**Hand-over after the visit: tracked inspection robot with camera mast**

The customer is a small firm that builds inspection machines to order, mostly for operators of damaged or contaminated plant. They expect to make about twelve a year, each for one site, and look after them with their own fitters. The robot goes in where people should not, and sends back pictures and gamma dose rates.

What they need:

- It climbs and descends steel stairs of up to 45°, with rises of up to 200 mm, also with a 5 kg survey scanner aboard. The scanner's foot takes four M4 screws on 80 × 70 mm, and it wants a clear view forward.
- It drives at 0.25 m/s or more on the level and works for two hours on a charge. The battery is changed on site in gloves, without tools.
- Routes run to 350 m, behind concrete that stops radio.
- The mast camera looks over parapets from at least 850 mm above the floor. It sees all round, and also the robot's own front corners on a step.
- Passages narrow to 600 mm. It travels standing up in a vehicle locker that is 700 mm long, 600 mm wide and 870 mm high.
- Two people carry it without the scanner, so 50 kg at most.
- If someone presses stop or the link fails on a stair, it stays where it is. After a stop the pictures keep coming.
- It will sometimes drop off a step, and has to drive on.
- Sites are gritty, with puddles and dripping pipes. Afterwards it is rinsed with a hose.

This is a premium product: reliability comes before price, but so few machines cannot carry much tooling.

The firm has machining, sheet-metal, welding and printing in house. Its regular suppliers cover castings, forgings, extrusions, plastic and rubber mouldings, gears, springs, tube work, coatings and circuit boards.

The designer's answer:

## What the stairs and the locker ask

A 200 mm rise at 45° puts the nosings 200/sin 45° = 283 mm apart. To rest on two at all times, the track needs 2 × 283 = 566 mm of flat run. The locker is only 700 mm long.

I take 45 kg for the robot and 5 kg for the scanner, 490 N together. On the stair each side pulls 490 × sin 45°/2 = 173 N.

| Choice | Option | Result |
|---|---|---|
| Track | One long pair | 566 + 178 mm over the wheels = 744 mm: too long for the locker |
| | Main pair, two front flippers | 330 + 227 = 557 mm: at times only one nosing |
| | **Main pair, four flippers** | 785 mm stretched, and they fold up |
| Flipper motor | In the flipper | 46 mm flange between plates 44 mm apart, and wires through a gritty pivot |
| | **In the hull, shaft through a hollow axle** | No wire enters a flipper |
| Mast | Fixed | Locker 870 − 31 mm of head = 839 mm lens height: too low |
| | Folding | Hinge play grows along 360 mm of mast |
| | **Sliding in a clamp** | 905 mm up, drops 90 mm |
| Link | Radio alone | Stopped by concrete |
| | **Fibre on a powered reel** | 400 m aboard; radio kept as a relay |

## Six drives between two walls

The hull is 254 mm wide inside. Two 172 mm track motors do not fit end to end, so I drive the rear axle on the right and the front one on the left. The motors then lie side by side across the hull.

| Axis | Needed | Available |
|---|---|---|
| Track, each | 173 N × 72.4 mm = 12.5 N m, an estimated 16.5 with drag | 22 N m rated, 40 peak; 50:1 gearhead and 2:1 spur pair |
| Flipper, each | Raising one end: 490/4 × 0.227 = 28 N m; designed for 49 | 50 N m rated, 80 peak; 25:1 gearhead and 40:1 worm |
| Pan | 1 kg × 9.81 × 32 mm × sin 45° = 0.22 N m | 1 N m |
| Tilt | 0.4 kg, 30 mm off axis: 0.12 N m | 1 N m |
| Reel | Light fibre tension | 0.5 N m, or 8 N on a full spool |
| Winder | Guiding the fibre | 60 N |

The flipper gearhead gives 5 × 40 = 200 N m before losses, so the worm need pass on only a quarter. If all 490 N lands on one flipper, the outer 6908 axle bearing sees 490 × 84/18 = 2.3 kN. Its static rating is about 10 kN, which leaves room for the main belt's pull as well: (350 + 902) × 28/18 = 1.9 kN.

## Surviving a drop

A blow on a flipper could break the worm gear, so the bronze wheel is clamped in a greased slip clutch. It slips at 12,500 N × 0.1 × 2 faces × 32 mm = 80 N m. The 7075 flipper shaft then carries 86 MPa in its 16.8 mm neck. The angle sensor reads the shaft, after the clutch, so a slip does not lose the position.

## Belts that keep grit out

A padded chain opens a joint to grit at every link. I use rubber moulded on an endless steel band, driven by studs on the wheels. A rubber lip at each edge presses on the side plate.

- The peak pull is 40 N m/72.4 mm = 552 N. Springs set 350 N in each run at rest, 700 N together. On a main belt they act on the upper run alone, so at peak pull the lower run can go slack when the upper one pulls. Whether the studs then stay in their holes is to be worked out and tested; if not, the rail springs must set more than 552 N a run, and the band and bearings be worked out again for it.
- The band is 38 × 0.2 mm, 29 mm wide beside a hole. At worst the lower run carries 350 + 552 = 902 N. That gives 902/5.8 = 156 MPa, and bending about 270 MPa, before the hole's stress peak. Its fatigue life with that peak is to be worked out before release.
- Eleven studs share the pull at 50 N each.

## Holding still with the cameras on

The stop button cuts the motor supplies, and spring brakes close. They hold 0.4 × 100 = 40 N m on each track and 0.1 × 1,000 = 100 N m on each flipper, more than the clutch passes, even without worm friction. The computer's watchdog does the same when it trips. Cameras and computer run on a separate 12 V supply.

## Making twelve a year

| Pieces | Material | Process | What it asks of the shape |
|---|---|---|---|
| Hull tub, shelf, box and covers | 5052-H32, 1.5 to 2.5 mm | Laser, brake | Inside radius of one thickness |
| Hull walls, crawler plates | 6061-T6 | Laser, then milled | Seats reached from the two faces |
| Gear and drive cases | 6061-T6 | Milled from solid | Rooms open to the wall |
| Drive wheels, hollow axles, flipper shafts, flipper and clutch hubs | 7075-T6, hard anodised | Turned, milled, broached | Round blanks; broached keyways and hexagons run through |
| Spur gears, pinions | C45 | Turned, hobbed, broached | Hubs below the tooth roots |
| Worms | 42CrMo4 | Turned, hardened, ground, polished | Plain journals for ball bearings |
| Belts | NR rubber on the band | Press-moulded | A core in blocks, to free the lips |
| Belt rails, fibre guide | Acetal | Milled, turned | Open channels |
| Tilt drum | PA12 | Printed | No tool |
| Gaskets | Foam | Laser | Flat outlines |

Motors, servos, bearings, seals, steel bands, worm wheels, battery, drivers, computer, cameras and lamps are bought.

## Leads, assembly and service

Motor leads rise through windows in the shelf to the drivers. A sealing grommet takes the harness into the deck box, and glands lead out to the reel and mast. The head's cable passes a slip ring in the pan servo.

Assembly runs from hull to crawler frames and axles, then drives, main belts, flippers, shelf and battery, deck and box, and last reel and mast. The two flipper motors of a side stand 22 mm apart, so each draws out of its worm with the crawlers in place. The battery slides out behind a door with four thumb screws.

## Verdicts

The model does not yet have the changes required below: it still has the short flippers, no handles, a deck box that hides the front corners from the mast camera, and a head that is not sealed against a hose.

| Target | Verdict |
|---|---|
| 45° stairs, 200 mm rises, scanner aboard | Missed. It must back down stairs, as front first it could tip over its nose, the more so with the scanner, and the controller must hold the rear flippers 15° down. Even so I estimate the weight only 9 mm ahead of the carrying nose, about 3 mm with the scanner: too little, as brakes closing on the way down could tip it over backwards. Before release all four flippers must be longer, so that one belt mould still serves them, though they will weigh more and meet sooner. The length is to be worked out for such a stop, then tried on a safety rope |
| 5 kg scanner, M4 on 80 × 70 mm | It fits on top of the front camera housing, with a clear view. The 1.5 mm box wall that carries the housing is to be tested on stairs |
| 0.25 m/s | Met: 42 rpm × 2π × 72.4 mm = 0.32 m/s |
| Two hours | Met at 160 W average: 466 Wh/160 W = 2.9 h, or 2.3 h from a pack worn to 80%. The average is an estimate, to be measured at work |
| Battery without tools | Met; gloves to be tested, with larger thumb screws if they fail |
| 350 m route | Met: 400 m. Wound evenly, the fibre fills the spool to about 118 mm, on flanges of 128 mm. Where the way out leads down stairs, the robot backs over its fibre; whether that stays clear of the belts is to be tested |
| Lens at 850 mm | Met: 905 mm |
| View all round and of the front corners | Missed at the main crawlers' front corners: the deck box stands between them and the lens, and only stretched flippers show beyond it. Before release the box must be reshaped or moved until the sight lines clear it. The view all round is to be tested: pan is ±170°, tilt reaches 60° down, and the lens must cover the 20° left behind |
| 600 mm passages | Met: 510 mm over the flipper hubs' end washers |
| Locker | Met: 578 × 510 × 846 mm in 700 × 600 × 870, flippers upright and mast down |
| 50 kg | To be weighed with the longer flippers and with handles for two people, which are still to be designed; the budget is 45 kg |
| Holds on stop or lost link, pictures stay after a stop | Missed on 45° stairs, where a stop on the way down could tip it over. The brakes are strong enough to hold it, with 40 N m a track against 12.5; watchdog to be tested |
| Drives on after a drop | To be tested; the slip torque depends on the grease, so the clutch nut must be set by measured torque. The blow on the axle bearings is still to be worked out |
| Grit, puddles, drips | Hull and box are sealed, and the reel's motors and rotary joint are bought to IP65; to be tested |
| Hose rinse | Missed at the head, which only sheds drips and spray. Before release it must be sealed and hosed down, with the drag on the servos checked; how to seal its two turning joints and the slip ring is to be worked out. Until then, wipe it. The reel's two motors and rotary joint stand in the open, where a hose would wet the inside of unsealed ones, so I buy them sealed to IP65, which covers water jets. They too are to be hosed down, with the drag of their seals and the motors' heat checked |
| Price | Not costed. Quotes for the two belt moulds must show whether twelve machines a year can carry them |

One trade-off I accept, then four points that stay open:

- Both flippers of a side have to come off before its main belt is changed.
- Two flippers of a side can meet beyond 109°. Only software keeps them apart. What a clash at the clutch's 80 N m breaks is to be worked out, and stops added if need be.
- The servos have no brakes, so the head may drift after a stop. If that spoils the view, they need brakes.
- Peak track torque puts 20 N m on a gearhead rated at 15. Its supplier must confirm the short-time limit, or a stronger one is needed.
- The front and mast cameras tolerate 100 Gy; the other electronics have no radiation rating. The customer must tell us the expected dose, and parts that can't take it be shielded or replaced.

design.py (build123d, millimetres) builds the pieces and their assembly, and ends with product, the parts list, where each made piece names the folder of its shop programs. Its other words: bodies: what moves as one, the first standing still; joins: how the copies of a body hold; joints: a tree, each at 0 in the pose drawn; stops: copies that meet at the end of a range; loops: pins that close a linkage; couples: gears, screws, belts and cables; rolls: how it runs on the floor; springs: their two ends; cables: drawn only; order: each copy with the way it comes from, and how far; show: about six seconds of the product at work; along: threaded on before the wire is fixed; yearly: how many are made in a year; spec: the ratings, loads, sizes and flows of such a product; drives: what moves each axis; tools: tool points with their payload. Part 1 of 5:

FILE: design.py
"""Stair-climbing survey robot: two main crawlers, four flippers, front camera, lamps, fibre reel and a pan-tilt camera on a mast. It faces -y."""
import math
from contextlib import contextmanager
from functools import cache

from build123d import *


# ---------------------------------------------------------------- screws
PITCH = {3: 0.5, 4: 0.7, 5: 0.8, 6: 1}  # ISO metric coarse
CLEAR = {3: 3.4, 4: 4.5, 5: 5.5, 6: 6.6}  # ISO 273 medium
SINK = 2.24  # ISO 10642 head, times the thread
CLINCH_HOLE = {3: 4.2, 4: 5.4}  # self-clinching nuts and standoffs
BONDED_SEALS = {4: (4.5, 7, 1), 5: (5.7, 9, 1)}  # bore, diameter, thickness
SEAT_GRIP, HUB_PLAY, LEAD_IN = 0.02, 0.03, 0.5  # an N7 seat under its size, a keyed hub over the bearing size of its axle, a chamfer
DOWEL_D, DOWEL_L, DOWEL_PROUD, PIN_FIT = 5, 12, 4.5, 0.02  # a pin's hole is reamed so much under size where it is pressed in, and over size where it slides
BEARINGS = {"6908": (40, 62, 12), "6807": (35, 47, 7), "6805": (25, 37, 7), "6804": (20, 32, 7), "6704": (20, 27, 4), "6002": (15, 32, 9), "7002": (15, 32, 9),
            "608": (8, 22, 7)}

# ---------------------------------------------------------------- axes
AXLE_Z, FRONT_Y, WHEELBASE = 89, 62, 330
HULL_L = 2 * FRONT_Y + WHEELBASE
STUDS = 22
FRONT_RAISE = 27
REAR_RAISE = FRONT_RAISE + 360 / STUDS
FLIPPER_SWING = 120  # either way from stretched out; past 109 two flippers of a side can meet, so the controller keeps them apart
# Flat flippers carry it up rises of 180 at most. From 25 degrees of pitch the controller, by its inertial sensor, holds the rear pair 15 degrees down; the weight then stays
# ahead of the carrying nose on rises of 200: by 23 on 40 degree stairs, and by 9 on 45.

# ---------------------------------------------------------------- belts and wheels
WHEEL_D, WHEEL_W = 144.6, 40
BAND_T, BAND_W = 0.2, 38  # a wheel is 720 thicknesses across, which bends the band by 270 MPa
BAND_HOLE = (9, 6.3, 1.5)  # across the band, along it, and corner radius
STUD_W, STUD_H, STUD_ANGLE, STUD_ROUND = 6, 2.6, 20, 1  # square at the foot, with four leaning flanks; the 11 in the wrap bear the peak pull at 42 MPa
GULLET_W, GULLET_R, RIDGE_STOCK = 7, 8.5, 0.3  # the hollow between two studs, and how much higher their ridge is turned
WRAP = math.pi * (WHEEL_D + BAND_T)
STUD_PITCH = WRAP / STUDS  # of the band's holes too, so that all studs in the wrap share the pull
FLIPPER_L, MAIN_SPARE = 11 * STUD_PITCH, 16 * STUD_PITCH - WHEELBASE  # each half of a main band is so much longer than the wheels need
CROWN_IN, PLATE_CROWN = 60, 6.5  # the upper run rises over this length from each axle, and the side plates follow it
CROWN = math.sqrt((CROWN_IN + MAIN_SPARE) ** 2 - CROWN_IN**2)
AXLE_TURN = 180 * MAIN_SPARE / WRAP  # the lower run is short of whole pitches, and each of its two axles turns by half of that, so that all studs stand in their holes
BELT_W, BELT_R, LUG_R = 49, 76.5, AXLE_Z
PLATE_R = {WHEELBASE: 62, FLIPPER_L: 57}  # the face of a side plate inside the belt's lip, by the crawler's length
LIP_GAP, LIP_T, LIP_BEAD = 1.5, 1.4, (1.2, 0.3)  # the bead at the lip's edge presses 0.2 into the plate's tongue
TONGUE_R, TONGUE_T = WHEEL_D / 2 - 1.5, 1
LUG_FLANK = [(74.5, 15), (79.5, 6.2), (87.5, 2.1)]  # radius and half thickness at foot, waist and tip
LUG_START, DIMPLE = 5, (2.5, 0.6)  # a dimple lies between each two lugs
MAIN_X, FLIPPER_X = 162, 218  # belt centres from the middle of the robot
HUB_D, HUB_OUT, HUB_NECK, WEB_T, RIM_T, LANE_T, LANE_HALF = 43, 4.5, (50, 1.7), 10, 2.5, 6.5, 5
SPOKES, SPOKE_W, WINDOW_R, WINDOW_CORNER = 6, 8, (26, 64), 6
TIP_W, TIP_WEB, TIP_SPOKE_W, TIP_WINDOW_R = 36, 16, 4, (22, 65.5)
KEY_W, KEY_H, KEY_L, KEY_IN_SHAFT, KEY_IN_HUB, KEY_CORNER = 10, 6, 14, 3.7, 2.4, 1.6  # DIN 6885-3 B 10 x 6, two to a hub

# ---------------------------------------------------------------- crawler frames
PLATE_T, BACK_PLATE_T, SPACER_L, SPACER_D = 2.5, 5, 44, 10
BACK_PLATE_WINDOW = (58, 224, -44, 44)  # the hull's wall shuts it
SPACER_IN, SPACER_UP = 76, {WHEELBASE: 54, FLIPPER_L: 51}  # from an axle, along and across the crawler
PLATE_BEVEL = 0.8
BLIND_SEAT, GUIDE_SEAT, SEAT_PLAY = 1.5, 1, 0.2  # in the back of a flipper's plates: depth for the rail posts and the cam, and for the tip guide
RAIL_W, RAIL_WALL, RAIL_IN, RAIL_FOOT, RAIL_PLAY = 43, 3, 42, 8, 0.2
# Springs keep each band at 350 N a run, so that both runs together exceed the drive's peak pull of 552 N; wire, outside diameter, active coils, free length
RAIL_SPRING = (1.6, 14, 8, 40.5)  # two lift a main crawler's upper rail with 58 N each
TIP_SPRING, TIP_SPRING_L = (3.5, 18, 4.5, 35.3), 29  # pushes a flipper's tip axle outward with 700 N
SEAT_D, SPRING_PLAY, RAIL_GIVE = 18, 0.6, 4.5  # pressed down on the seats, the rail leaves 1.2 of band slack, and it can take up 1.1 more than it does
TENSION_FOOT, TENSION_END, TENSION_TOP, TENSION_RECESS = (62, 37), (18, 2.3), 5, 1.5
TIP_GUIDE, TIP_GIVE = (17, 10), 1  # the tip axle slides so far either way on its guide, which suits a band 2 too long or short
TIP_PLAY = 0.25  # across the guide, before slot and guide are hard anodised
FORK_W, FORK_ARM, FORK_BRIDGE, FORK_CORNER, FORK_EYE, TIP_COLLAR, SIDE_PLAY = 18, 2.8, 12, 5.5, 34, 28, 0.2
CAM_X, CAM_D, CAM_THROW, CAM_JOURNAL, CAM_HEX, CAM_LOCK = 91, 16, 3.5, 8.5, (7, 5), 8.5  # from the flipper's root; its lock screw, from its pivot
STEM_EYE, STEM_D, STEM_L = 22, 10.3, 39
GUARD_T, GUARD_END, GUARD_TOP, GUARD_LOW, GUARD_BEVEL = 3, 16, 43, 74, 22
WASHER = (4.3, 9, 0.8)  # ISO 7089, M4
RING_D, RING_NOSE, RING_T, RING_PCD, FELT_T = 72, 52, 5.5, 61, 2
FLIPPER_HUB_D, FLIPPER_HUB_BOSS, FLIPPER_HUB_T, FLIPPER_HUB_PCD, FLIPPER_HUB_END = 74, 36, 7, 62, 250
END_WASHER_D, END_WASHER_T = 30, 5

# ---------------------------------------------------------------- hull
HULL_W, HULL_LOW, HULL_TOP, TUB_T, WALL_T = 270, 36, 237, 2.5, 8
WALL_OUT = HULL_W / 2
WALL_IN = WALL_OUT - WALL_T
WALL_POCKETS = [(-214, -74, 82, 130), (-68, 68, 82, 130), (74, 214, 82, 130), (-108, 46, -40, 76), (52, 112, 32, 76)]
WALL_POCKET_DEEP, POCKET_CORNER = 5.5, 10
BAR_W, BAR_H, BAR_SCREW_X = 8, 14, 70
BELLY_SCREW_X, BELLY_SCREW_Y = WALL_IN + 3.5, [HULL_L / 2 + y for y in range(-210, 211, 60)]
GASKET_T, GASKET_GAP, LEDGE_W, LEDGE_T, DECK_T = 3, 2, 6, 4, 2  # closed-cell foam, squeezed by a third when the metal meets
DECK_TOP = HULL_TOP + DECK_T
DECK_SCREW_X = WALL_OUT - WALL_T / 2
DECK_SCREW_Y = [HULL_L / 2 + y for y in range(-195, 196, 78)]
BAR_Y = (TUB_T + BAR_W / 2, HULL_L - TUB_T - BAR_W / 2)
RISER = (0, 232, 30)  # the harness rises here into the electronics box: x, y, hole
DOOR_W, DOOR_LOW, DOOR_TOP, DOOR_T = 258, 150, 234, 3
HATCH_W, HATCH_LOW, HATCH_TOP, DOOR_SEAL_W = 212, 167.5, 219, 6  # the sill lies half a millimetre under the shelf
THUMB_SIDE, THUMB_TOP = (122, 210), (42, 228)
THUMB_L, DOOR_STOP_D = 16, 8
HINGE_X, HINGE_Z, HINGE_L, HINGE_W, HINGE_T, HINGE_KNUCKLE, HINGE_HOLE = 96, 147, 45, 40, 2, 6, (15, 12)
DOOR_FACE = -GASKET_GAP - DOOR_T
PANEL_SCREWS = [(side * x, z) for side in (-1, 1) for x, z in ((122, 94), (42, 74))]
DOUBLER, DOUBLER_WINDOW, DOUBLER_T = (34, 125.5, 68, 142), (52, 112, 82, 126), 4
REAR_Z = 206
REAR_FITTINGS = {"switch": (-42, 16.2), "camera": (0, 16.2), "charge": (42, 16.2), "vent": (80, 12.2)}  # x and hole

AXLE_D, AXLE_END_D, AXLE_BORE, SHAFT_D, HEX = 40, 35, 22, 20, 17
AXLE_IN, AXLE_OUT, INNER_BEARING, OUTER_BEARING = 104, 221, 128, 146
HOUSING_IN, HOUSING_OUT, HOUSING_SPIGOT, HOUSING_FLANGE, HOUSING_FLANGE_T, HOUSING_NOSE, HOUSING_PCD = 123, 168, 75, 102, 8, 70, 90
AXLE_SEAL, SHAFT_SEAL, O_RING, END_CAP, AXLE_NUT = (40, 55, 7), (20, 28, 4), (72, 2), (28, 4), (43, 5)
SEAL_LAND = 39.9  # hard anodised, it lies within the axle seal's h11, and the outer bearing passes over it
HOUSING_SEAT = WALL_OUT + BACK_PLATE_T
MAIN_HUB = MAIN_X + WHEEL_W / 2 - WEB_T
PIVOT_BEARING = MAIN_X + WHEEL_W / 2 + HUB_OUT
HUB_BEARING = FLIPPER_X - WHEEL_W / 2 + WEB_T
INNER_PLATE, OUTER_PLATE = FLIPPER_X - SPACER_L / 2 - PLATE_T, FLIPPER_X + SPACER_L / 2
SHAFT_IN, HEX_IN, HEX_OUT, HEX_CORNERS, SEAL_CONE = 62, 98.5, 228, 19, 4.5
SPUR_M, SPUR_TEETH, PINION_TEETH, SPUR_AT, SPUR_W, BACKLASH = 1.5, 62, 31, 111, 10, 0.1
SPUR_CENTRES = SPUR_M * (SPUR_TEETH + PINION_TEETH) / 2
SPUR_HOLES = (10, 33.5, 14)  # count, radius, diameter
KEYS_AT = [120, MAIN_HUB + 7.25, HUB_BEARING - 7.25]  # spur gear, main wheel, root wheel
WORM_M, WORM_D, WORM_TEETH, WORM_AT, WORM_WHEEL_W, WORM_THREAD, WORM_SHOULDER = 2, 24, 40, 94, 14, 34, 33.95
LEAD_ANGLE = math.degrees(math.asin(WORM_M / WORM_D))  # under 5 degrees: the worm holds the flipper
WORM_LEAD = math.pi * WORM_M / math.cos(math.radians(LEAD_ANGLE))
WORM_WHEEL_D = WORM_TEETH * WORM_LEAD / math.pi
WORM_Y = (WORM_D + WORM_WHEEL_D) / 2
WORM_GROOVE_FLOOR = 1.45
CLUTCH_D, CLUTCH_DRUM, CLUTCH_BARREL, CLUTCH_FLANGE_T, CLUTCH_PIN_R, PRESSURE_T, NUT_H = 72, 56, 30, 4, 22, 3, 7
SPRING_D, SPRING_BORE, SPRING_T, SPRING_H = 63, 31, 3.5, 4  # 4.9 high when free; the nut sets it to about 12500 N, so that the greased faces (friction 0.1) slip at 80 N m
DRUM_PLAY = 0.1  # in the worm wheel's bore, before the clutch hub is hard anodised
SHIM_BORE, SHIM_D, SHIM_PLAY, SHIM_AT, CLUTCH_FLOAT = 20.5, 26, 0.4, 101.5, 0.15  # the shim is peeled to leave this float, which keeps the wheel's throat on the worm
CLUTCH_FLANGE = WORM_AT + WORM_WHEEL_W / 2
PRESSURE_AT = WORM_AT - WORM_WHEEL_W / 2 - PRESSURE_T
CASE_HALF, CASE_TOP, CASE_BOSS, CASE_BACK, CASE_FLOOR, CASE_BOSS_D = 46, 77, 59, 68, 72, 52
CASE_POCKET_R, CASE_SIGHT_D, CASE_LOW, CASE_BLEND = 43.5, 33, 50, 10.5
GEAR_RIM, DRIVE_RIM = (114.5, 49.5), (107, 51.5)  # where a case widens to the rim that seals on the wall, and the rim's radius
GEAR_ROOM, SPUR_ROOM_R, PINION_ROOM_R = 109, 48.6, 25.3
CASE_SCREWS = [(x, y) for x in (-39.5, 39.5) for y in (-39.5, 39.5)]
CASE_DOWELS = [(-26, 62), (26, 62)]
WORM_END_TAP = (7.1, 1.5)  # at the worm's ends: thread, and pitches of core hole under it, which stops short of the spur gear's room
SHELF_SCREW_X = 115
MOTOR_D, MOTOR_FLANGE, MOTOR_FLANGE_T, MOTOR_HOLE, MOTOR_PILOT, MOTOR_PILOT_H = 42, 46, 6, 18.75, 32, 3  # 42 mm planetary gearhead with a square flange
MOTOR_HOLES = [(x * MOTOR_HOLE, y * MOTOR_HOLE) for x in (-1, 1) for y in (-1, 1)]
FLIPPER_MOTOR_L, TRACK_MOTOR_L, REEL_MOTOR_L, MOTOR_SHAFT, TRACK_SHAFT = 108, 172, 66, (8, 20), (12, 24)  # two flipper motors stand 22 apart, so each draws out of its worm
NOSE_AT, NOSE_HALF, NOSE_END = 97, 27.3, 31  # the drive case's nose carries the track motor; from the motor's axis
NOSE_SCREWS = [(-25, -21.5), (-25, 21.5)]
SENSOR_BOARD, SENSOR_HOLE_X, BOARD_T = (50, 26), 21, 1.6

# ---------------------------------------------------------------- shelf, battery and electronics
SHELF_Z, SHELF_T, SHELF_W, SHELF_END = AXLE_Z + CASE_TOP, 2, 240, 18
SHELF_TOP = SHELF_Z + SHELF_T
SHELF_WINDOWS = [(-112, -82, 190, 296), (82, 112, 190, 296), (-90, -10, 46, 140), (10, 90, 46, 140), (-60, 60, 205, 265), (-52, 52, 286, 302), (-40, 40, 415, 430)]
BATTERY, BATTERY_Y, DOCK, DOCK_X, DOCK_SCREW = (210, 160, 50), 2, (40, 14, 20), 40, 14
HOOD_T, HOOD_FROM, HOOD_SCREW_Y, HOOD_TAB = 1.5, 45, 145, (-95, -25, 30)
FLARE_L, FLARE_ANGLE, RAMP_W = 10, 25, 110  # the shelf's ramp and the hood's three lips lead the battery in
FLARE = FLARE_L * math.tan(math.radians(FLARE_ANGLE))
POWER_PLUGS = {"plus": (54, -30), "minus": (5, -41), "left": (-55, 38), "tracks": (0, 38), "right": (55, 38), "stop": (-36, 6), "switch": (-56, 14), "charge": (-14, -36),
               "computer": (-9.5, -3), "reel": (8, -3), "lamps": (0, -13)}
MAIN_FUSES, PLUG_PEGS = [(37, -14), (68, -14)], {"left": (10.87, 3.17), "tracks": (13.72, 3.17), "right": (10.87, 3.17)}  # on the power board; the pegs of Mega-Fit headers
POWER_BOARD, POWER_BOARD_Y, POWER_HOLE, STANDOFF_L = (160, 100), 235, (75, 45), 8
POWER_POSTS, TERMINAL_H = [(17, -45), (-35, 39.5)], 10  # two more standoffs take the push on the terminals and the big plugs; a stud terminal's height
ELBOW_D, ELBOW_H, ELBOW_WAY, ELBOW_L = 14, 20, 13, 24  # a right-angle plug on a driver: body, height, height of its lead and length
DRIVER, DRIVER_X, DRIVER_Y = (66, 84, 24), (-75, 0, 75), 358
EAR = 6  # from a module's end to its screw
BOX_W, BOX_Y, BOX_TOP, BOX_T, COVER_T = 320, (70, 290), 380, 1.5, 2
BOX_RIM_W, BOX_RIM_T, COVER_SCREW_IN = 13, 4, 7
MODULES = {"Computer": ((130, 90, 45), (-50, 143)), "Network switch": ((60, 70, 26), (75, 138)), "Radio": ((56, 50, 20), (-80, 238)),
           "Reel driver": ((56, 50, 20), (80, 232))}  # size and place
SOCKETS = {"Motor driver": {"power": (0, 18), "left motor": (-22, 18), "right motor": (22, 18), "left sensor": (-22, 34), "right sensor": (22, 34)},
           "Computer": {"power": (10, 30), "rear camera": (30, 30), "front camera": (46, -36), "switch": (28, -22), "radio": (-38, 30), "dose": (-55, 30)},
           "Network switch": {"computer": (-20, -24), "fibre": (-20, 24), "servos": (0, 24), "head": (20, 24)}, "Radio": {"computer": (-10, -16), "antenna": (0, 16)},
           "Reel driver": {"power": (-18, 16), "servos": (-18, -16), "reel": (0, -16), "winder": (18, -16)}}  # on top of each
GLANDS = {"head": (128, 350), "stop": (80, 350), "reel": (104, 275), "winder": (128, 275), "fibre": (-104, 275), "dose": (-128, 275)}
ANTENNA, BOX_VENT = (-135, 335), (-104, 350)

# ---------------------------------------------------------------- front camera and lamps
CAMERA_W, CAMERA_Z, CAMERA_FACE, CAMERA_PLATE_T, CAMERA_WALL, CAMERA_SCREW = 126, 330, -42, 6, 2, 47
CAMERA_BACK_W, CAMERA_BACK_T, CAMERA_EARS = 148, 3, [(x, z) for x in (-68, 68) for z in (-36, 32)]
CAMERA_POST_L = BOX_Y[0] - GASKET_GAP - CAMERA_BACK_T - CAMERA_FACE - CAMERA_PLATE_T
CAMERA_TUBE_L = CAMERA_POST_L - GASKET_GAP
PAYLOAD_HOLES = (80, 70)  # a scanner stands on the camera's housing, the foremost place
CAMERA_WAY = (0, -20, 20)  # cable hole into the electronics box
CAMERA_CABLES = {"lamps": ((4, 0), 3), "camera": ((-4, 0), 4)}  # place in that hole, and diameter
BEZEL_D, BEZEL_PROUD, DOME_D, DOME_H, DOME_RIM = 60, 3, 44, 14, 46.5
BEZEL_SEAT, BEZEL_BORE, BEZEL_PCD, BEZEL_O_RING, BEZEL_GROOVE = 4.7, 57, 51, (57, 1.5), (57.7, -3.7, -1.7)
LAMP_BAR_L, LAMP_BAR_FRONT, LAMP_BAR_W, LAMP_BAR_H, LAMP_BAR_T = 360, -56, 24, 14, 3
LAMP_L, LAMP_H, LAMP_X, LAMP_Y, LAMP_SCREW, LAMP_BAR_SCREW = 124, 13, 113, -48.5, 50, 30
LAMP_Z = CAMERA_Z - CAMERA_W / 2
LAMP_LINK = [(114, 0, 7), (114, 6, 7), (133, 6, 33), (152, 6, 7), (152, 0, 7)]  # a wire between the right lamp's cells stands up behind it
LAMP_WAY = (0, -54, 7)

# ---------------------------------------------------------------- frame and reel
FRAME_W, FRAME_Y, FRAME_TOP, FRAME_BASE_T, TRAY_T, TRAY_H, POST = 326, (305, 475), 548, 4, 3, 30, 15
FRAME_FOOT = DECK_TOP + FRAME_BASE_T
POST_X = (FRAME_W - POST) / 2
POST_Y = (FRAME_Y[0] + TRAY_T + POST / 2, FRAME_Y[1] - TRAY_T - POST / 2)
POST_TOP, POST_SCREW_Z = FRAME_TOP - 2 * TRAY_T - 0.5, (533, 524)
TRAY_WINDOWS = [(-142, -42, 325, 455), (42, 142, 325, 455), (-32, 32, 385, 426)]
POST_POCKET = (11, 13, 25, 272)  # in each post's back, against weight high up: width, depth, from and to
POST_LEAD_D, POST_TIE, POST_TIE_Z, LEAD_LOOP = 4, (3.6, 1), 440, (26, 515)  # a lead is tied to each rear post; the left one's spare length stands in a loop
STOP_AT, STOP_HOLE = (20, 445), 16.2  # the stop button stands on the frame's top, behind the mast
BASE_WINDOWS = [(-66, 66, 322, 432)]
REEL_Y, REEL_Z, DRUM_D, DRUM_WALL, DRUM_HALF, REEL_FLANGE_D, REEL_FLANGE_T, PACK_D = 376, 312, 50, 2, 70, 128, 2, 120
REEL_FLANGE_AT, REEL_PCD, CHEEK_AT, CHEEK_T = 73, 36, 78, 13
REEL_BEARING, FIBRE_D, FIBRE_BEND, FIBRE_WAY = CHEEK_AT + 0.5, 1.8, 15, (-26, 12)  # the hole by which the fibre's inner end enters the drum: x, diameter
CHEEK_FEET = (-12, 48)
WINDER_Y, WINDER_Z, ROD_DROP, EYE_RISE, CARRIAGE_T, CARRIAGE_W = 78, 0, 28, 46, 20, 20  # from the reel's axis; the fibre meets the eye within 16 degrees
STEPPER_W, STEPPER_L, STEPPER_HOLE, LEAD_SCREW_D, LEAD_SCREW_LEAD, LEAD_NUT_D, ROD_D, GUIDE_D, GUIDE_BORE = 35, 32, 13, 8, 2, 14, 8, 15, 8  # NEMA 14
DOSIMETER, DOSIMETER_AT, DOSIMETER_SCREW = (30, 36, 110), (-109, 430), 10

# ---------------------------------------------------------------- mast and head
MAST_D, MAST_WALL, MAST_Y, MAST_LOW, MAST_TOP = 35, 2, 343, 474, 792
CLAMP_W, CLAMP_H, CLAMP_GAP, CLAMP_CAP_T, CLAMP_SCREW_X, CLAMP_FRONT_X, CLAMP_TOP_SCREW = 56, 30, 1, 22, 22.5, 10, (19, -23)
TAIL_W, TAIL_L, TAIL_SCREW, TAIL_CORNER = 12, 123, 117, 7.5  # from the mast's axis
MAST_DROP, MAST_PIN, BUFFER, BUFFER_Y = 90, (6, 50), (10, 3), 26  # lowered for transport, the mast lands with a pin on a rubber buffer, 10 above the fibre
MAST_PIN_Z = FRAME_TOP + BUFFER[1] + MAST_DROP + MAST_PIN[0] / 2
COLLAR_D, COLLAR_H, TIE_Z, MAST_WAY_Z, MAST_SCREW_Z = 48, 10, 737, 761, 782
HEAD_W, HEAD_L, HEAD_LOW, HEAD_TOP, HEAD_BASE_T, HEAD_COVER_T, YOKE_T = 104, 76, 800, 866, 8, 2, 4
HEAD_SCREW_X, YOKE_SCREW_Y, HEAD_UNIT_SCREW = 44, 20, (27, 846)
MAST_WAY_D, YOKE_WAY_D = 16, 10
TILT_Z, YOKE_R, YOKE_WAY_Z, TILT_D, TILT_WALL, LENS_D, LENS_HOOD = 905, 22, 856, 62, 3, 30, (34, 29)
TILT_AHEAD = 32  # of the pan axis, so that the lens looks down past the cover's front edge
TILT_Y = MAST_Y - TILT_AHEAD
SERVO_D, SERVO_L, SERVO_PCD, SERVO_OUT_D, SERVO_OUT_L, SERVO_OUT_PCD, SERVO_BORE = 44, 26, 38, 28, 11, 21, 10
SLIP_RING_D, SLIP_RING_L, SLIP_ROTOR_D = 9.9, 19, 5
TILT_CAP_T, TILT_PIVOT_D, ZOOM_CAMERA, ZOOM_SCREW = 12, 12, (34, 28, 51), 12
SERVO_WAY_W, SERVO_WAY_DEEP, SERVO_WAY_L = 6, 4, 20  # in the tilt cap, from its bore out past the camera
CAMERA_LEAD_Y, SERVO_LEAD_Y = -1.3, 1.7  # side by side in the yoke's grommet and the tilt pivot
PAN_SWING, TILT_RANGE = 170, (-60, 90)

UP, DOWN = (Align.CENTER, Align.CENTER, Align.MIN), (Align.CENTER, Align.CENTER, Align.MAX)


# ================================================================ features that many pieces share
def corners(profile):
    """(radius, z) along a turned outline that is given as (diameter, z) or (diameter, z, chamfer)."""
    points, out = [Vector(p[0] / 2, p[1]) for p in profile], []
    for k, p in enumerate(profile):
        ends = (points[k - 1], points[(k + 1) % len(points)])
        out += [points[k] + (e - points[k]).normalized() * p[2] for e in ends] if len(p) > 2 else [points[k]]
    return [(p.X, p.Y) for p in out]


def section(profile):
    with BuildSketch(Plane.XZ) as sketch:
        with BuildLine():
            Polyline(*corners(profile), close=True)
        make_face()
    return sketch.sketch


def groove(d, floor, start, end):
    return [(d, start), (floor, start), (floor, end), (d, end)]


def ring(bore, d, start, end):
    return [(bore, start), (d, start), (d, end), (bore, end)]


def bent(plane, line, t):
    """Section of a sheet along its middle line, bent with an inside radius of one thickness."""
    points = [Vector(p) for p in line]
    ways = [(b - a).normalized() for a, b in zip(points, points[1:])]
    left = [Vector(-w.Y, w.X) * (t / 2) for w in ways]
    shifts = [left[0], *((a + b) / (1 + u.dot(v)) for a, b, u, v in zip(left, left[1:], ways, ways[1:])), left[-1]]
    with BuildSketch(plane) as sketch:
        with BuildLine():
            Polyline(*[p + s for p, s in zip(points, shifts)], *[p - s for p, s in zip(points, shifts)][::-1], close=True)
        make_face()
        for p, s, a, b in zip(points[1:], shifts[1:], ways, ways[1:]):
            inside = s * math.copysign(1, a.cross(b).Z)
            fillet(sketch.vertices().sort_by_distance(p + inside)[0], t)
            fillet(sketch.vertices().sort_by_distance(p - inside)[0], 2 * t)
    return sketch.sketch


def windows(spans, corner=POCKET_CORNER, mode=Mode.SUBTRACT):
    for x0, x1, y0, y1 in spans:
        with Locations(((x0 + x1) / 2, (y0 + y1) / 2)):
            RectangleRounded(x1 - x0, y1 - y0, min(corner, (y1 - y0) / 3), mode=mode)


def circles(points, d):
    with Locations(*points):
        Circle(d / 2, mode=Mode.SUBTRACT)


def circle_of(pcd, count, start=0):
    return [(pcd / 2 * math.cos(a), pcd / 2 * math.sin(a)) for a in (math.radians(start + k * 360 / count) for k in range(count))]


def facing(point, way):
    """A place whose +z looks along way."""
    return Plane(point, z_dir=way).location


def bored(places, d, depth):
    with Locations(*places):
        Cylinder(d / 2, depth, align=DOWN, mode=Mode.SUBTRACT)


def tapped(places, d, depth, pitches=2):
    """Blind thread, with the core hole so many pitches deeper."""
    bored(places, d, depth)
    bored(places, d - PITCH[d], depth + pitches * PITCH[d])


def sunk(places, d, depth):
    bored(places, CLEAR[d], depth)
    with Locations(*places):
        Cone(0, SINK * d / 2, SINK * d / 2, align=DOWN, mode=Mode.SUBTRACT)


def on(points, z, down=False):
    return [Pos(x, y, z) * Rot(180 * down, 0, 0) for x, y in points]


def keyway(w, to, start, end):
    with Locations((0, 0, start)):
        Box(w, to, end - start, align=(Align.CENTER, Align.MIN, Align.MIN), mode=Mode.SUBTRACT)


def two_keyways(bore, start, end):
    with Locations((0, 0, start)):
        Box(KEY_W, bore + 2 * KEY_IN_HUB, end - start, align=UP, mode=Mode.SUBTRACT)


def hexagon(flats):
    with BuildSketch() as sketch:
        RegularPolygon(flats / 2, 6, major_radius=False)
    return sketch.sketch


def involute(pressure):
    return math.tan(pressure) - pressure


def polar(r, a):
    return r * math.cos(a), r * math.sin(a)


def teeth(m, count):
    """Involute teeth of 20 degrees, one of them on +x."""
    r, pressure = m * count / 2, math.radians(20)
    base, root, tip = r * math.cos(pressure), r - 1.25 * m, r + m
    half = lambda at: math.pi / 2 / count - BACKLASH / 2 / r + involute(pressure) - involute(math.acos(min(base / at, 1)))
    radii = [root + (tip - root) * k / 5 for k in range(6)]
    with BuildSketch() as sketch:
        with BuildLine():
            for a in (2 * math.pi * k / count for k in range(count)):
                Spline(*[polar(at, a - half(at)) for at in radii])
                ThreePointArc(polar(tip, a - half(tip)), polar(tip, a), polar(tip, a + half(tip)))
                Spline(*[polar(at, a + half(at)) for at in radii[::-1]])
                ThreePointArc(polar(root, a + half(root)), polar(root, a + math.pi / count), polar(root, a + 2 * math.pi / count - half(root)))
        make_face()
    return sketch.sketch


def turned(profile):
    with BuildPart() as part:
        revolve(section(profile), Axis.Z)
    return part.part


# ================================================================ crawlers
def crowned(rise):
    return (0, 0), (CROWN_IN, rise), (WHEELBASE - CROWN_IN, rise), (WHEELBASE, 0)


MAIN_RUN, FLIPPER_RUN = crowned(CROWN), ((0, 0), (FLIPPER_L, 0))  # the centres that a belt bends round, clockwise
BAND_START = {MAIN_RUN: WRAP * AXLE_TURN / 360, FLIPPER_RUN: WRAP * (FRONT_RAISE - AXLE_TURN) / 360}  # each band stands with its holes on the studs


def oblong(run, r):
    with BuildSketch() as sketch:
        if run == FLIPPER_RUN:
            with Locations((FLIPPER_L / 2, 0)):
                SlotCenterToCenter(FLIPPER_L, 2 * r)
        else:
            Polygon(*run[::-1], align=None)
            offset(amount=r)
    return sketch.sketch


def legs(run):
    return [Vector(b) - Vector(a) for a, b in zip(run, run[1:] + run[:1])]


def band_holes(run):
    return round(STUDS + sum(leg.length for leg in legs(run)) / STUD_PITCH)


def along_band(run, s):
    """The place so far along the band from the top of the first wheel; its +x points outward."""
    s, outward, before = (s + WRAP / 2) % (band_holes(run) * STUD_PITCH), 270, legs(run)[-1]
    for centre, leg in zip(run, legs(run)):
        turn = min(before.get_angle(leg), 360 * s / WRAP)
        s, outward, before = s - WRAP * turn / 360, outward - turn, leg
        if s <= leg.length:
            return Location(Vector(centre) + leg.normalized() * s, (0, 0, outward))
        s -= leg.length


def round_belt(run, start, every=1):
    return [along_band(run, start + k * STUD_PITCH) for k in range(0, band_holes(run), every)]


@cache
def stud_holes(run):
    with BuildPart() as punches:
        with BuildSketch(*[Plane(place * Pos(WHEEL_D / 2 + STUD_H + 0.2, 0, 0) * Rot(0, 90, 0)) for place in round_belt(run, BAND_START[run])]):
            RectangleRounded(*BAND_HOLE)
        extrude(amount=-2 * STUD_H)
    return punches.part


@cache
def band(run):
    """Endless steel band that takes the pull; its holes ride on the wheels' studs."""
    with BuildPart() as part:
        with BuildSketch():
            add(oblong(run, WHEEL_D / 2 + BAND_T))
            add(oblong(run, WHEEL_D / 2), mode=Mode.SUBTRACT)
        extrude(amount=BAND_W / 2, both=True)
        add(stud_holes(run), mode=Mode.SUBTRACT)
    return part.part


@cache
def tread(run):
    """Outline of the rubber with its lugs."""
    with BuildSketch() as lug:
        with BuildLine():
            foot, _, tip = LUG_FLANK
            ThreePointArc(*LUG_FLANK)
            ThreePointArc(tip, (LUG_R, 0), (tip[0], -tip[1]))
            ThreePointArc(*[(r, -half) for r, half in LUG_FLANK])
            Line(foot, (foot[0], -foot[1]))
        make_face()
    with BuildSketch() as outline:
        add(oblong(run, BELT_R))
        with Locations(*round_belt(run, LUG_START, every=2)):
            add(lug.sketch)
    return outline.sketch


@cache
def belt(run):
    """Rubber vulcanised to the band. A lip at each edge laps over the side plate's tongue and presses on it all round, which keeps grit from the band."""
    lip_r = PLATE_R[run[-1][0]] + LIP_GAP
    with BuildPart() as part:
        with BuildSketch():
            add(tread(run))
            add(oblong(run, lip_r), mode=Mode.SUBTRACT)
        extrude(amount=BELT_W / 2, both=True)
        for r, lip in ((lip_r + LIP_BEAD[0], LIP_T), (lip_r, LIP_T + LIP_BEAD[1])):
            with BuildSketch():
                add(oblong(run, WHEEL_D / 2))
                add(oblong(run, r), mode=Mode.SUBTRACT)
            extrude(amount=BELT_W / 2 - lip, both=True, mode=Mode.SUBTRACT)
        add(band(run), mode=Mode.SUBTRACT)
        add(stud_holes(run), mode=Mode.SUBTRACT)
        bored([place * Pos(BELT_R, 0, 0) * Rot(0, 90, 0) for place in round_belt(run, LUG_START + STUD_PITCH, every=2)], *DIMPLE)
    return part.part


def make_main_band():
    return band(MAIN_RUN)


def make_flipper_band():
    return band(FLIPPER_RUN)


def make_main_belt():
    return belt(MAIN_RUN)


def make_flipper_belt():
    return belt(FLIPPER_RUN)


STUD_LEAN, RIDGE_H = math.tan(math.radians(STUD_ANGLE)), STUD_H + RIDGE_STOCK
RIDGE_D, RIDGE_HALF = WHEEL_D + 2 * RIDGE_H, STUD_W / 2 - RIDGE_H * STUD_LEAN


def rim(w):
    """With the ridge on its centre line that the studs are cut from."""
    ridge = [(WHEEL_D, -STUD_W / 2), (RIDGE_D, -RIDGE_HALF), (RIDGE_D, RIDGE_HALF), (WHEEL_D, STUD_W / 2)]
    return [(WHEEL_D - 2 * RIM_T, -w / 2), (WHEEL_D, -w / 2, 0.5), *ridge, (WHEEL_D, w / 2, 0.5)]


@cache
def stud_outline():
    """A stud stands on +y. The gullets dip under the rim, so the band's holes bear on straight flanks, and grit has somewhere to go."""
    foot, top, half_pitch = math.sqrt(WHEEL_D**2 - STUD_W**2) / 2, WHEEL_D / 2 + STUD_H, math.tan(math.pi / STUDS)
    crest, root = STUD_W / 2 - (top - foot) * STUD_LEAN, (STUD_W / 2 + foot * STUD_LEAN) / (STUD_LEAN + half_pitch)
    stud = [Vector(root * half_pitch, root), Vector(crest, top), Vector(-crest, top)]
    with BuildSketch() as sketch:
        Polygon(*[p.rotate(Axis.Z, k * 360 / STUDS) for k in range(STUDS) for p in stud], align=None)
        fillet([v for v in sketch.vertices() if math.hypot(v.X, v.Y) < foot], GULLET_R)
        fillet([v for v in sketch.vertices() if math.hypot(v.X, v.Y) > top], STUD_ROUND)
    return sketch.sketch


WHEEL_BORE = AXLE_END_D + HUB_PLAY
DRIVE_WHEEL = [*rim(WHEEL_W), (HUB_NECK[0], WHEEL_W / 2), (HUB_NECK[0], WHEEL_W / 2 + HUB_NECK[1]), (HUB_D, WHEEL_W / 2 + HUB_NECK[1]), (HUB_D, WHEEL_W / 2 + HUB_OUT),
               (WHEEL_BORE, WHEEL_W / 2 + HUB_OUT, 0.5), (WHEEL_BORE, WHEEL_W / 2 - WEB_T, 0.5), (WHEEL_D - 2 * LANE_T, WHEEL_W / 2 - WEB_T, 1), (WHEEL_D - 2 * LANE_T, -LANE_HALF),
               (WHEEL_D - 2 * RIM_T, -LANE_HALF - 2)]
HUB_RELIEF = (HUB_D, HUB_D + 20, 0, WHEEL_W / 2 - WEB_T + 1)  # clears the outer ring of the bearing beside it
TIP_BORE, TIP_SEAT = BEARINGS["6805"][0], BEARINGS["6805"][1] - SEAT_GRIP
TIP_RIB = TIP_WEB / 2 - BEARINGS["6805"][2]  # a bearing is pressed up to it from each side
TIP_WHEEL = [*rim(TIP_W), (WHEEL_D - 2 * RIM_T, TIP_W / 2), (WHEEL_D - 2 * RIM_T, TIP_WEB / 2, 1), (TIP_SEAT, TIP_WEB / 2, 0.5), *groove(TIP_SEAT, 33.5, TIP_RIB, -TIP_RIB),
             (TIP_SEAT, -TIP_WEB / 2, 0.5), (WHEEL_D - 2 * RIM_T, -TIP_WEB / 2, 1)]


@cache
def spoke_windows(radii=WINDOW_R, spoke=SPOKE_W):
    with BuildSketch() as sketch:
        Circle(radii[1])
        Circle(radii[0], mode=Mode.SUBTRACT)
        with PolarLocations(WHEEL_D / 4, SPOKES, 90):
            Rectangle(WHEEL_D / 2, spoke, mode=Mode.SUBTRACT)
        fillet(sketch.vertices(), WINDOW_CORNER)
    return sketch.sketch


def wheel(profile, openings):
    """Rim and studs are one piece, hard anodised against the band."""
    with BuildPart() as part:
        revolve(section(profile), Axis.Z)
        with BuildSketch():
            Circle(RIDGE_D / 2 + 1)
            add(stud_outline(), mode=Mode.SUBTRACT)
        extrude(amount=GULLET_W / 2, both=True, mode=Mode.SUBTRACT)
        extrude(openings, WHEEL_W, dir=(0, 0, 1), both=True, mode=Mode.SUBTRACT)
    return part.part


def make_drive_wheel():
    with BuildPart() as part:
        add(wheel(DRIVE_WHEEL, spoke_windows()))
        revolve(section(ring(*HUB_RELIEF)), Axis.Z, mode=Mode.SUBTRACT)
        two_keyways(AXLE_END_D, 0, WHEEL_W)
    return part.part


def make_tip_wheel():
    return wheel(TIP_WHEEL, spoke_windows(TIP_WINDOW_R, TIP_SPOKE_W))


TIP_HALF, GUIDE_HALF = SPACER_L / 2 - SIDE_PLAY, SPACER_L / 2 + GUIDE_SEAT
TIP_AXLE = [(0, -TIP_HALF), (TIP_COLLAR - 0.1, -TIP_HALF, 0.3), (TIP_COLLAR - 0.1, -TIP_WEB / 2, 0.3), (TIP_BORE, -TIP_WEB / 2), (TIP_BORE, TIP_HALF, 0.3), (0, TIP_HALF)]
TIP_SLEEVE = ring(TIP_BORE + 0.1, TIP_COLLAR - 0.1, TIP_WEB / 2, TIP_HALF)
TIP_SLOT = (TIP_GUIDE[0] + 2 * TIP_GIVE, TIP_GUIDE[1] + TIP_PLAY)


def make_tip_axle():
    """It slides in grease on its guide, which takes a blow on the tip once the spring has given way."""
    with BuildPart() as part:
        revolve(section(TIP_AXLE), Axis.Z)
        with BuildSketch():
            SlotOverall(*TIP_SLOT)
        extrude(amount=TIP_HALF, both=True, mode=Mode.SUBTRACT)
    return part.part


def make_tip_sleeve():
    return turned(TIP_SLEEVE)


def make_tip_guide():
    """Each end sits in a seat of its own outline, which takes the shear and keeps it from turning on its one screw."""
    with BuildPart() as part:
        with BuildSketch():
            SlotOverall(*TIP_GUIDE)
        extrude(amount=GUIDE_HALF, both=True)
        tapped(on([(0, 0)], GUIDE_HALF) + on([(0, 0)], -GUIDE_HALF, True), 6, 13)
    return part.part


SPRING_FOOT = CAM_X + CAM_THROW + STEM_EYE / 2  # from the flipper's root
FORK_BACK = SPRING_FOOT + TIP_SPRING_L - FLIPPER_L  # from the tip axle
FORK_BORE = facing((FORK_BACK, 0, 0), (-1, 0, 0))


def fork_gap():
    with BuildSketch(Plane.XZ) as gap:
        windows([(FORK_BACK + FORK_BRIDGE, FORK_EYE / 2 + FORK_CORNER + 1, FORK_ARM - TIP_HALF, TIP_HALF - FORK_ARM)], FORK_CORNER, Mode.ADD)
    return gap.sketch


def make_tip_fork():
    """Carries the spring's push past the tip wheel to both ends of its axle."""
    with BuildPart() as part:
        with BuildSketch() as outline:
            with Locations((FORK_BACK, 0)):
                Rectangle(-FORK_BACK, FORK_W, align=(Align.MIN, Align.CENTER))
            Circle(FORK_EYE / 2)
            fillet(outline.vertices().filter_by_position(Axis.X, -FORK_EYE / 2, 0), POCKET_CORNER)
            circles([(0, 0)], TIP_COLLAR)
        extrude(amount=TIP_HALF, both=True)
        extrude(fork_gap(), FORK_W, both=True, mode=Mode.SUBTRACT)
        bored([FORK_BORE], STEM_D + 0.2, FORK_BRIDGE)
    return part.part


SPRING_STEM = [(0, -STEM_EYE), (STEM_EYE, -STEM_EYE, 0.5), (STEM_EYE, 0, 0.5), (STEM_D, 0), (STEM_D, STEM_L, 1), (0, STEM_L)]
STEM_HOLE = facing((0, STEM_EYE / 2, -STEM_EYE / 2), (0, 1, 0))


def make_spring_stem():
    """Its eye rides on the cam, and its stem guides the spring and the fork."""
    with BuildPart() as part:
        revolve(section(SPRING_STEM), Axis.Z)
        bored([STEM_HOLE], CAM_D + 0.25, STEM_EYE)
    return part.part


def coil(spring, length):
    wire, d, *_ = spring
    return turned(ring(d - 2 * wire, d, 0, length))


def make_tip_spring():
    return coil(TIP_SPRING, TIP_SPRING_L)


CAM_NECK = SPACER_L / 2 + PLATE_T + 0.5
POST_FOOT = -SPACER_L / 2 - BLIND_SEAT
CAM_FOOT = POST_FOOT + 0.1
TENSION_CAM = [(0, CAM_FOOT), (CAM_D, CAM_FOOT), (CAM_D, CAM_NECK + CAM_HEX[1]), (0, CAM_NECK + CAM_HEX[1])]
CAM_PIVOT, CAM_TAP = [(-CAM_THROW, 0)], on([(CAM_LOCK - CAM_THROW, 0)], SPACER_L / 2)


def make_tension_cam():
    """The belt goes on slack. Half a turn with a spanner then loads the spring, up to dead centre; only there does the lock screw in the outer plate find its thread."""
    with BuildPart() as part:
        Cylinder(CAM_D / 2, SPACER_L)
        with Locations(*on(CAM_PIVOT, CAM_FOOT)):
            Cylinder(CAM_JOURNAL / 2, CAM_NECK - CAM_FOOT, align=UP)
        chamfer(part.edges().sort_by(Axis.Z)[0], 0.3)
        with BuildSketch(Plane.XY.offset(CAM_NECK)), Locations(*CAM_PIVOT):
            add(hexagon(CAM_HEX[0]))
        extrude(amount=CAM_HEX[1])
        tapped(CAM_TAP, 3, 7)
    return part.part


def spacers(length):
    return [(x, y) for y in (SPACER_UP[length], -SPACER_UP[length]) for x in (SPACER_IN, length - SPACER_IN)]


SPRING_SEATS, MAIN_SPACERS = spacers(WHEELBASE)[:2], spacers(WHEELBASE)[2:]
SPACER, SPRING_SEAT = [[(0, -SPACER_L / 2), (d, -SPACER_L / 2, 0.5), (d, SPACER_L / 2, 0.5), (0, SPACER_L / 2)] for d in (SPACER_D, SEAT_D)]
SPRING_POCKET, RAIL_SPRING_L = RAIL_SPRING[1] + SPRING_PLAY, WHEEL_D / 2 + CROWN - TENSION_TOP + TENSION_RECESS - SPACER_UP[WHEELBASE]
SEAT_TOP = facing((0, SEAT_D / 2, 0), (0, 1, 0))


def spacer(profile):
    with BuildPart() as part:
        revolve(section(profile), Axis.Z)
        tapped(on([(0, 0)], SPACER_L / 2) + on([(0, 0)], -SPACER_L / 2, True), 4, 11)
    return part.part


def make_spacer():
    return spacer(SPACER)


RAIL_POST = [(0, POST_FOOT), (SPACER_D, POST_FOOT, 0.3), *SPACER[2:]]


def make_rail_post():
    """Carries a flipper's upper rail. It is screwed to the outer plate, and stands in a blind seat of the inner one."""
    with BuildPart() as part:
        revolve(section(RAIL_POST), Axis.Z)
        tapped(on([(0, 0)], SPACER_L / 2), 4, 11)
    return part.part


def make_spring_seat():
    """A spacer that carries a spring, guides the upper rail and stops it."""
    with BuildPart() as part:
        add(spacer(SPRING_SEAT))
        bored([SEAT_TOP], SPRING_POCKET, SEAT_D / 2)
    return part.part


def make_rail_spring():
    return coil(RAIL_SPRING, RAIL_SPRING_L)


def channel(outline, floor):
    """A rail carries a straight run over the band's whole width."""
    with BuildPart() as part:
        extrude(outline, RAIL_W / 2, dir=(0, 0, 1), both=True)
        with Locations((0, floor, 0)):
            Box(WHEELBASE, floor, RAIL_W - 2 * RAIL_WALL, align=(Align.CENTER, Align.MAX, Align.CENTER), mode=Mode.SUBTRACT)
    return part.part


def rail_seats(length):
    return [(x - length / 2, y) for x, y in spacers(length)[:2]]


def rail(length):
    top, half = WHEEL_D / 2 - RAIL_PLAY, length / 2
    with BuildSketch() as outline:
        side = [(half - SPACER_IN + 10, SPACER_UP[length] - RAIL_FOOT), (half - RAIL_IN, top - 6), (half - RAIL_IN, top)]
        Polygon(*side, *[(-x, y) for x, y in side[::-1]], align=None)
        fillet(outline.vertices(), 2)
        circles(rail_seats(length), SPACER_D + 0.4)
    return channel(outline.sketch, top - RAIL_WALL)


def make_main_rail():
    return rail(WHEELBASE)


def make_flipper_rail():
    return rail(FLIPPER_L)


RAIL_RECESSES = [facing((x, WHEEL_D / 2 - TENSION_TOP, 0), (0, -1, 0)) for x, _ in rail_seats(WHEELBASE)]

def make_tension_rail():
    """It straddles the two seats, the second with room for heat; its ends fall away on the wheels' radius."""
    top, end, foot = WHEEL_D / 2, WHEELBASE / 2 - RAIL_IN, (WHEELBASE / 2 - TENSION_FOOT[0], TENSION_FOOT[1])
    with BuildSketch() as outline:
        with BuildLine():
            Line(*both(foot))
            Line(*both((end - TENSION_END[0], top)))
            for side in (-1, 1):
                Polyline((side * foot[0], foot[1]), (side * end, top - 6), (side * end, top - TENSION_END[1]))
                TangentArc((side * (end - TENSION_END[0]), top), (side * end, top - TENSION_END[1]), tangent=(side, 0))
        make_face()
        for (x, y), play in zip(rail_seats(WHEELBASE), (0.3, 1.3)):
            with Locations((x, y + SEAT_D / 2 + RAIL_GIVE - CROWN - top / 2)):
                SlotOverall(top, SEAT_D + play, rotation=90, mode=Mode.SUBTRACT)
    with BuildPart() as part:
        add(channel(outline.sketch, top - TENSION_TOP))
        bored(RAIL_RECESSES, SPRING_POCKET, TENSION_RECESS)
    return part.part


AXLES = (0, WHEELBASE)  # along a main crawler; the second is the driven one
HOUSING_SCREWS = circle_of(HOUSING_PCD, 6)
TRACK_MOTOR_X = WHEELBASE - SPUR_CENTRES
WALL_SCREWS = [(a + x, y) for a in AXLES for x, y in CASE_SCREWS] + [(TRACK_MOTOR_X + x, y) for x, y in NOSE_SCREWS]
HEAD_ROOM = 10  # the drives' screws pass the plate, and seal on the hull's wall


def side_plate(run, t, inner, holes):
    """Its rim is milled down to a tongue on the wheels' side, for the belt's lip; holes are (points, diameter)."""
    with BuildPart() as part:
        with BuildSketch():
            add(oblong(run, PLATE_R[run[-1][0]]))
        extrude(amount=t)
        chamfer(part.edges().group_by(Axis.Z)[0 if inner else -1], PLATE_BEVEL)
        with BuildSketch(Plane.XY.offset(inner * (t - TONGUE_T))):
            add(oblong(run, TONGUE_R))
        extrude(amount=TONGUE_T)
        for points, d in holes:
            bored(on(points, t), d, t)
    return part.part


def make_main_back_plate():
    holes = [([(a, 0) for a in AXLES], HOUSING_SPIGOT + 0.5), ([(a + x, y) for a in AXLES for x, y in HOUSING_SCREWS], CLEAR[5]), (WALL_SCREWS, HEAD_ROOM)]
    with BuildPart() as part:
        add(side_plate(crowned(PLATE_CROWN), BACK_PLATE_T, True, holes))
        with BuildSketch():
            windows([BACK_PLATE_WINDOW], mode=Mode.ADD)
        extrude(amount=BACK_PLATE_T, mode=Mode.SUBTRACT)
        sunk(on(spacers(WHEELBASE), 0, True), 4, BACK_PLATE_T)
    return part.part


def make_main_side_plate():
    return side_plate(crowned(PLATE_CROWN), PLATE_T, False, [([(a, 0) for a in AXLES], RING_NOSE + 3), (spacers(WHEELBASE), CLEAR[4])])


RING_SCREWS = circle_of(RING_PCD, 4, 45)
FLIPPER_HUB_SCREWS = circle_of(FLIPPER_HUB_PCD, 6)
TIP_SCREW, CAM_SEAT, CAM_SCREW = [(FLIPPER_L, 0)], [(CAM_X, 0)], [(CAM_X + CAM_LOCK, 0)]
RAIL_POSTS, FLIPPER_SPACERS = spacers(FLIPPER_L)[:2], spacers(FLIPPER_L)[2:]


def guide_seat():
    with BuildSketch() as seat, Locations(*TIP_SCREW):
        SlotOverall(*[size + SEAT_PLAY for size in TIP_GUIDE])
    return seat.sketch


def flipper_plate(inner, bore, holes):
    with BuildPart() as part:
        add(side_plate(FLIPPER_RUN, PLATE_T, inner, [([(0, 0)], bore + 0.2), (TIP_SCREW, CLEAR[6]), *holes]))
        with BuildSketch(Plane.XY.offset(inner * (PLATE_T - GUIDE_SEAT))):
            add(guide_seat())
        extrude(amount=GUIDE_SEAT, mode=Mode.SUBTRACT)
    return part.part


def make_flipper_inner_plate():
    """Front left and rear right. Its face is smooth but for the screws of the tip and the lower spacers: the rail posts and the cam stand in blind seats in its back."""
    with BuildPart() as part:
        add(flipper_plate(True, RING_NOSE, [(FLIPPER_SPACERS, CLEAR[4])]))
        sunk(on(RING_SCREWS, PLATE_T), 3, PLATE_T)
        for points, d in ((RAIL_POSTS, SPACER_D), (CAM_SEAT, CAM_JOURNAL)):
            bored(on(points, PLATE_T), d + SEAT_PLAY, BLIND_SEAT)
    return part.part


def make_flipper_inner_plate_mirrored():
    """Front right and rear left."""
    with BuildPart() as part:
        mirror(make_flipper_inner_plate(), Plane.XZ)
    return part.part


def make_flipper_outer_plate():
    return flipper_plate(False, FLIPPER_HUB_BOSS, [(spacers(FLIPPER_L), CLEAR[4]), (FLIPPER_HUB_SCREWS, CLEAR[5]), (CAM_SEAT, CAM_JOURNAL + SEAT_PLAY), (CAM_SCREW, CLEAR[3])])


def make_felt_ring():
    """Oiled; it shuts the gap between a flipper's pivot and the main crawler's side plate."""
    with BuildPart() as part:
        with BuildSketch():
            Circle(RING_D / 2 - 1)
            circles([(0, 0)], RING_NOSE + 0.4)
        extrude(amount=FELT_T)
    return part.part


def make_belt_guard():
    """Bar that keeps the lower run from being pushed off sideways; washers stand it clear of the rubber."""
    half = FLIPPER_L / 2 - GUARD_END
    with BuildPart() as part:
        with BuildSketch() as outline:
            side = [(half - 4, -GUARD_LOW), (half, -GUARD_TOP - GUARD_BEVEL), (half - GUARD_BEVEL, -GUARD_TOP)]
            Polygon(*side, *[(-x, y) for x, y in side[::-1]], align=None)
            fillet(outline.vertices(), 2)
        extrude(amount=GUARD_T)
        sunk(on([(x - FLIPPER_L / 2, y) for x, y in spacers(FLIPPER_L) if y < 0], GUARD_T), 4, GUARD_T)
    return part.part


PIVOT_RING = [(44.4, PIVOT_BEARING - 2), (RING_NOSE, PIVOT_BEARING - 2, 0.3), (RING_NOSE, INNER_PLATE - RING_T), (RING_D, INNER_PLATE - RING_T, 0.3), (RING_D, INNER_PLATE),
              (RING_NOSE, INNER_PLATE),
              (RING_NOSE, INNER_PLATE + 2.5, 0.5), (49, INNER_PLATE + 2.5), (49, INNER_PLATE), (47 - SEAT_GRIP, INNER_PLATE, 0.5), (47 - SEAT_GRIP, PIVOT_BEARING), (44.4, PIVOT_BEARING)]


def make_pivot_ring():
    with BuildPart() as part:
        revolve(section(PIVOT_RING), Axis.Z)
        bored(on(RING_SCREWS, INNER_PLATE), 3, RING_T)
    return part.part


FLIPPER_HUB = [(47, HUB_BEARING + 1, 0.5), (RING_NOSE + 1, HUB_BEARING + 1, 0.3), (RING_NOSE + 1, OUTER_PLATE - FLIPPER_HUB_T), (FLIPPER_HUB_D, OUTER_PLATE - FLIPPER_HUB_T, 0.3),
               (FLIPPER_HUB_D, OUTER_PLATE),
               (FLIPPER_HUB_BOSS, OUTER_PLATE), (FLIPPER_HUB_BOSS, FLIPPER_HUB_END, 1), (HEX, FLIPPER_HUB_END), (HEX, HEX_OUT), (45, HEX_OUT), (45, HUB_BEARING + 7.1),
               (47, HUB_BEARING + 7.1)]


def make_flipper_hub():
    with BuildPart() as part:
        revolve(section(FLIPPER_HUB), Axis.Z)
        extrude(hexagon(HEX), FLIPPER_HUB_END, mode=Mode.SUBTRACT)
        bored(on(FLIPPER_HUB_SCREWS, OUTER_PLATE), 5, FLIPPER_HUB_T)
    return part.part


END_WASHER = [(CLEAR[6], 0), (END_WASHER_D, 0), (END_WASHER_D, END_WASHER_T, 1.5), (6 * SINK, END_WASHER_T), (CLEAR[6], END_WASHER_T - (6 * SINK - CLEAR[6]) / 2)]


def make_end_washer():
    return turned(END_WASHER)


# ================================================================ corner drives
SEAL_AT = OUTER_BEARING + BEARINGS["6908"][2] + 1
O_RING_AT = WALL_IN + WALL_T / 2
AXLE_HOUSING = [(62, HOUSING_IN, 0.5), (HOUSING_SPIGOT - 0.03, HOUSING_IN, 1), *groove(HOUSING_SPIGOT - 0.03, O_RING[0], O_RING_AT - 1.325, O_RING_AT + 1.325),
                (HOUSING_SPIGOT - 0.03, HOUSING_SEAT), (HOUSING_FLANGE, HOUSING_SEAT, 0.5),
                (HOUSING_FLANGE, HOUSING_SEAT + HOUSING_FLANGE_T, 0.5), (HOUSING_NOSE, HOUSING_SEAT + HOUSING_FLANGE_T), (HOUSING_NOSE, HOUSING_OUT, 2), (AXLE_D + 2, HOUSING_OUT),
                (AXLE_D + 2, SEAL_AT + AXLE_SEAL[2]),
                (AXLE_SEAL[1], SEAL_AT + AXLE_SEAL[2]), (AXLE_SEAL[1], SEAL_AT - 1, 0.5), (62, SEAL_AT - 1), *groove(62, 65, INNER_BEARING, INNER_BEARING - 2.15)]


def make_axle_housing():
    with BuildPart() as part:
        revolve(section(AXLE_HOUSING), Axis.Z)
        bored(on(HOUSING_SCREWS, HOUSING_SEAT + HOUSING_FLANGE_T), CLEAR[5], HOUSING_FLANGE_T)
    return part.part


NUT_AT = HUB_BEARING + BEARINGS["6807"][2]  # a nut M35 x 1 clamps both wheels and both flipper bearings against the shoulder
HOLLOW_AXLE = [(32 - SEAT_GRIP, AXLE_IN, 0.5), (AXLE_D, AXLE_IN, 0.7), *groove(AXLE_D, 37.5, SPUR_AT - 1.85, SPUR_AT), (AXLE_D, INNER_BEARING + 12), (46, INNER_BEARING + 12),
               (46, OUTER_BEARING), (AXLE_D, OUTER_BEARING), (AXLE_D, SEAL_AT - 1), (SEAL_LAND, SEAL_AT),
               (SEAL_LAND, MAIN_HUB, 0.8), (AXLE_END_D, MAIN_HUB), *groove(AXLE_END_D, 33.4, NUT_AT - 1.1, NUT_AT + 0.5),
               (AXLE_END_D, AXLE_OUT, 0.7), (SHAFT_SEAL[1], AXLE_OUT, 0.5),
               (SHAFT_SEAL[1], AXLE_OUT - SHAFT_SEAL[2]), (AXLE_BORE, AXLE_OUT - SHAFT_SEAL[2]), (AXLE_BORE, AXLE_IN + 8), (28.5, AXLE_IN + 8), (28.5, AXLE_IN + 7),
               (32 - SEAT_GRIP, AXLE_IN + 7)]
KEY_SEATS = [[Plane((0, side * (d / 2 - KEY_IN_SHAFT), z), x_dir=(0, 0, 1), z_dir=(0, side, 0)) for side in (1, -1)] for d, z in zip((AXLE_D, AXLE_END_D, AXLE_END_D), KEYS_AT)]
KEY_POCKET = (KEY_L + 2 * KEY_CORNER, KEY_W, KEY_CORNER)


def make_hollow_axle():
    with BuildPart() as part:
        revolve(section(HOLLOW_AXLE), Axis.Z)
        with BuildSketch(*[seat for pair in KEY_SEATS for seat in pair]):
            RectangleRounded(*KEY_POCKET)
        extrude(amount=2 * KEY_H, mode=Mode.SUBTRACT)
    return part.part


BEARING_SPACER = ring(57.5, 61.8, INNER_BEARING + BEARINGS["6908"][2], OUTER_BEARING)
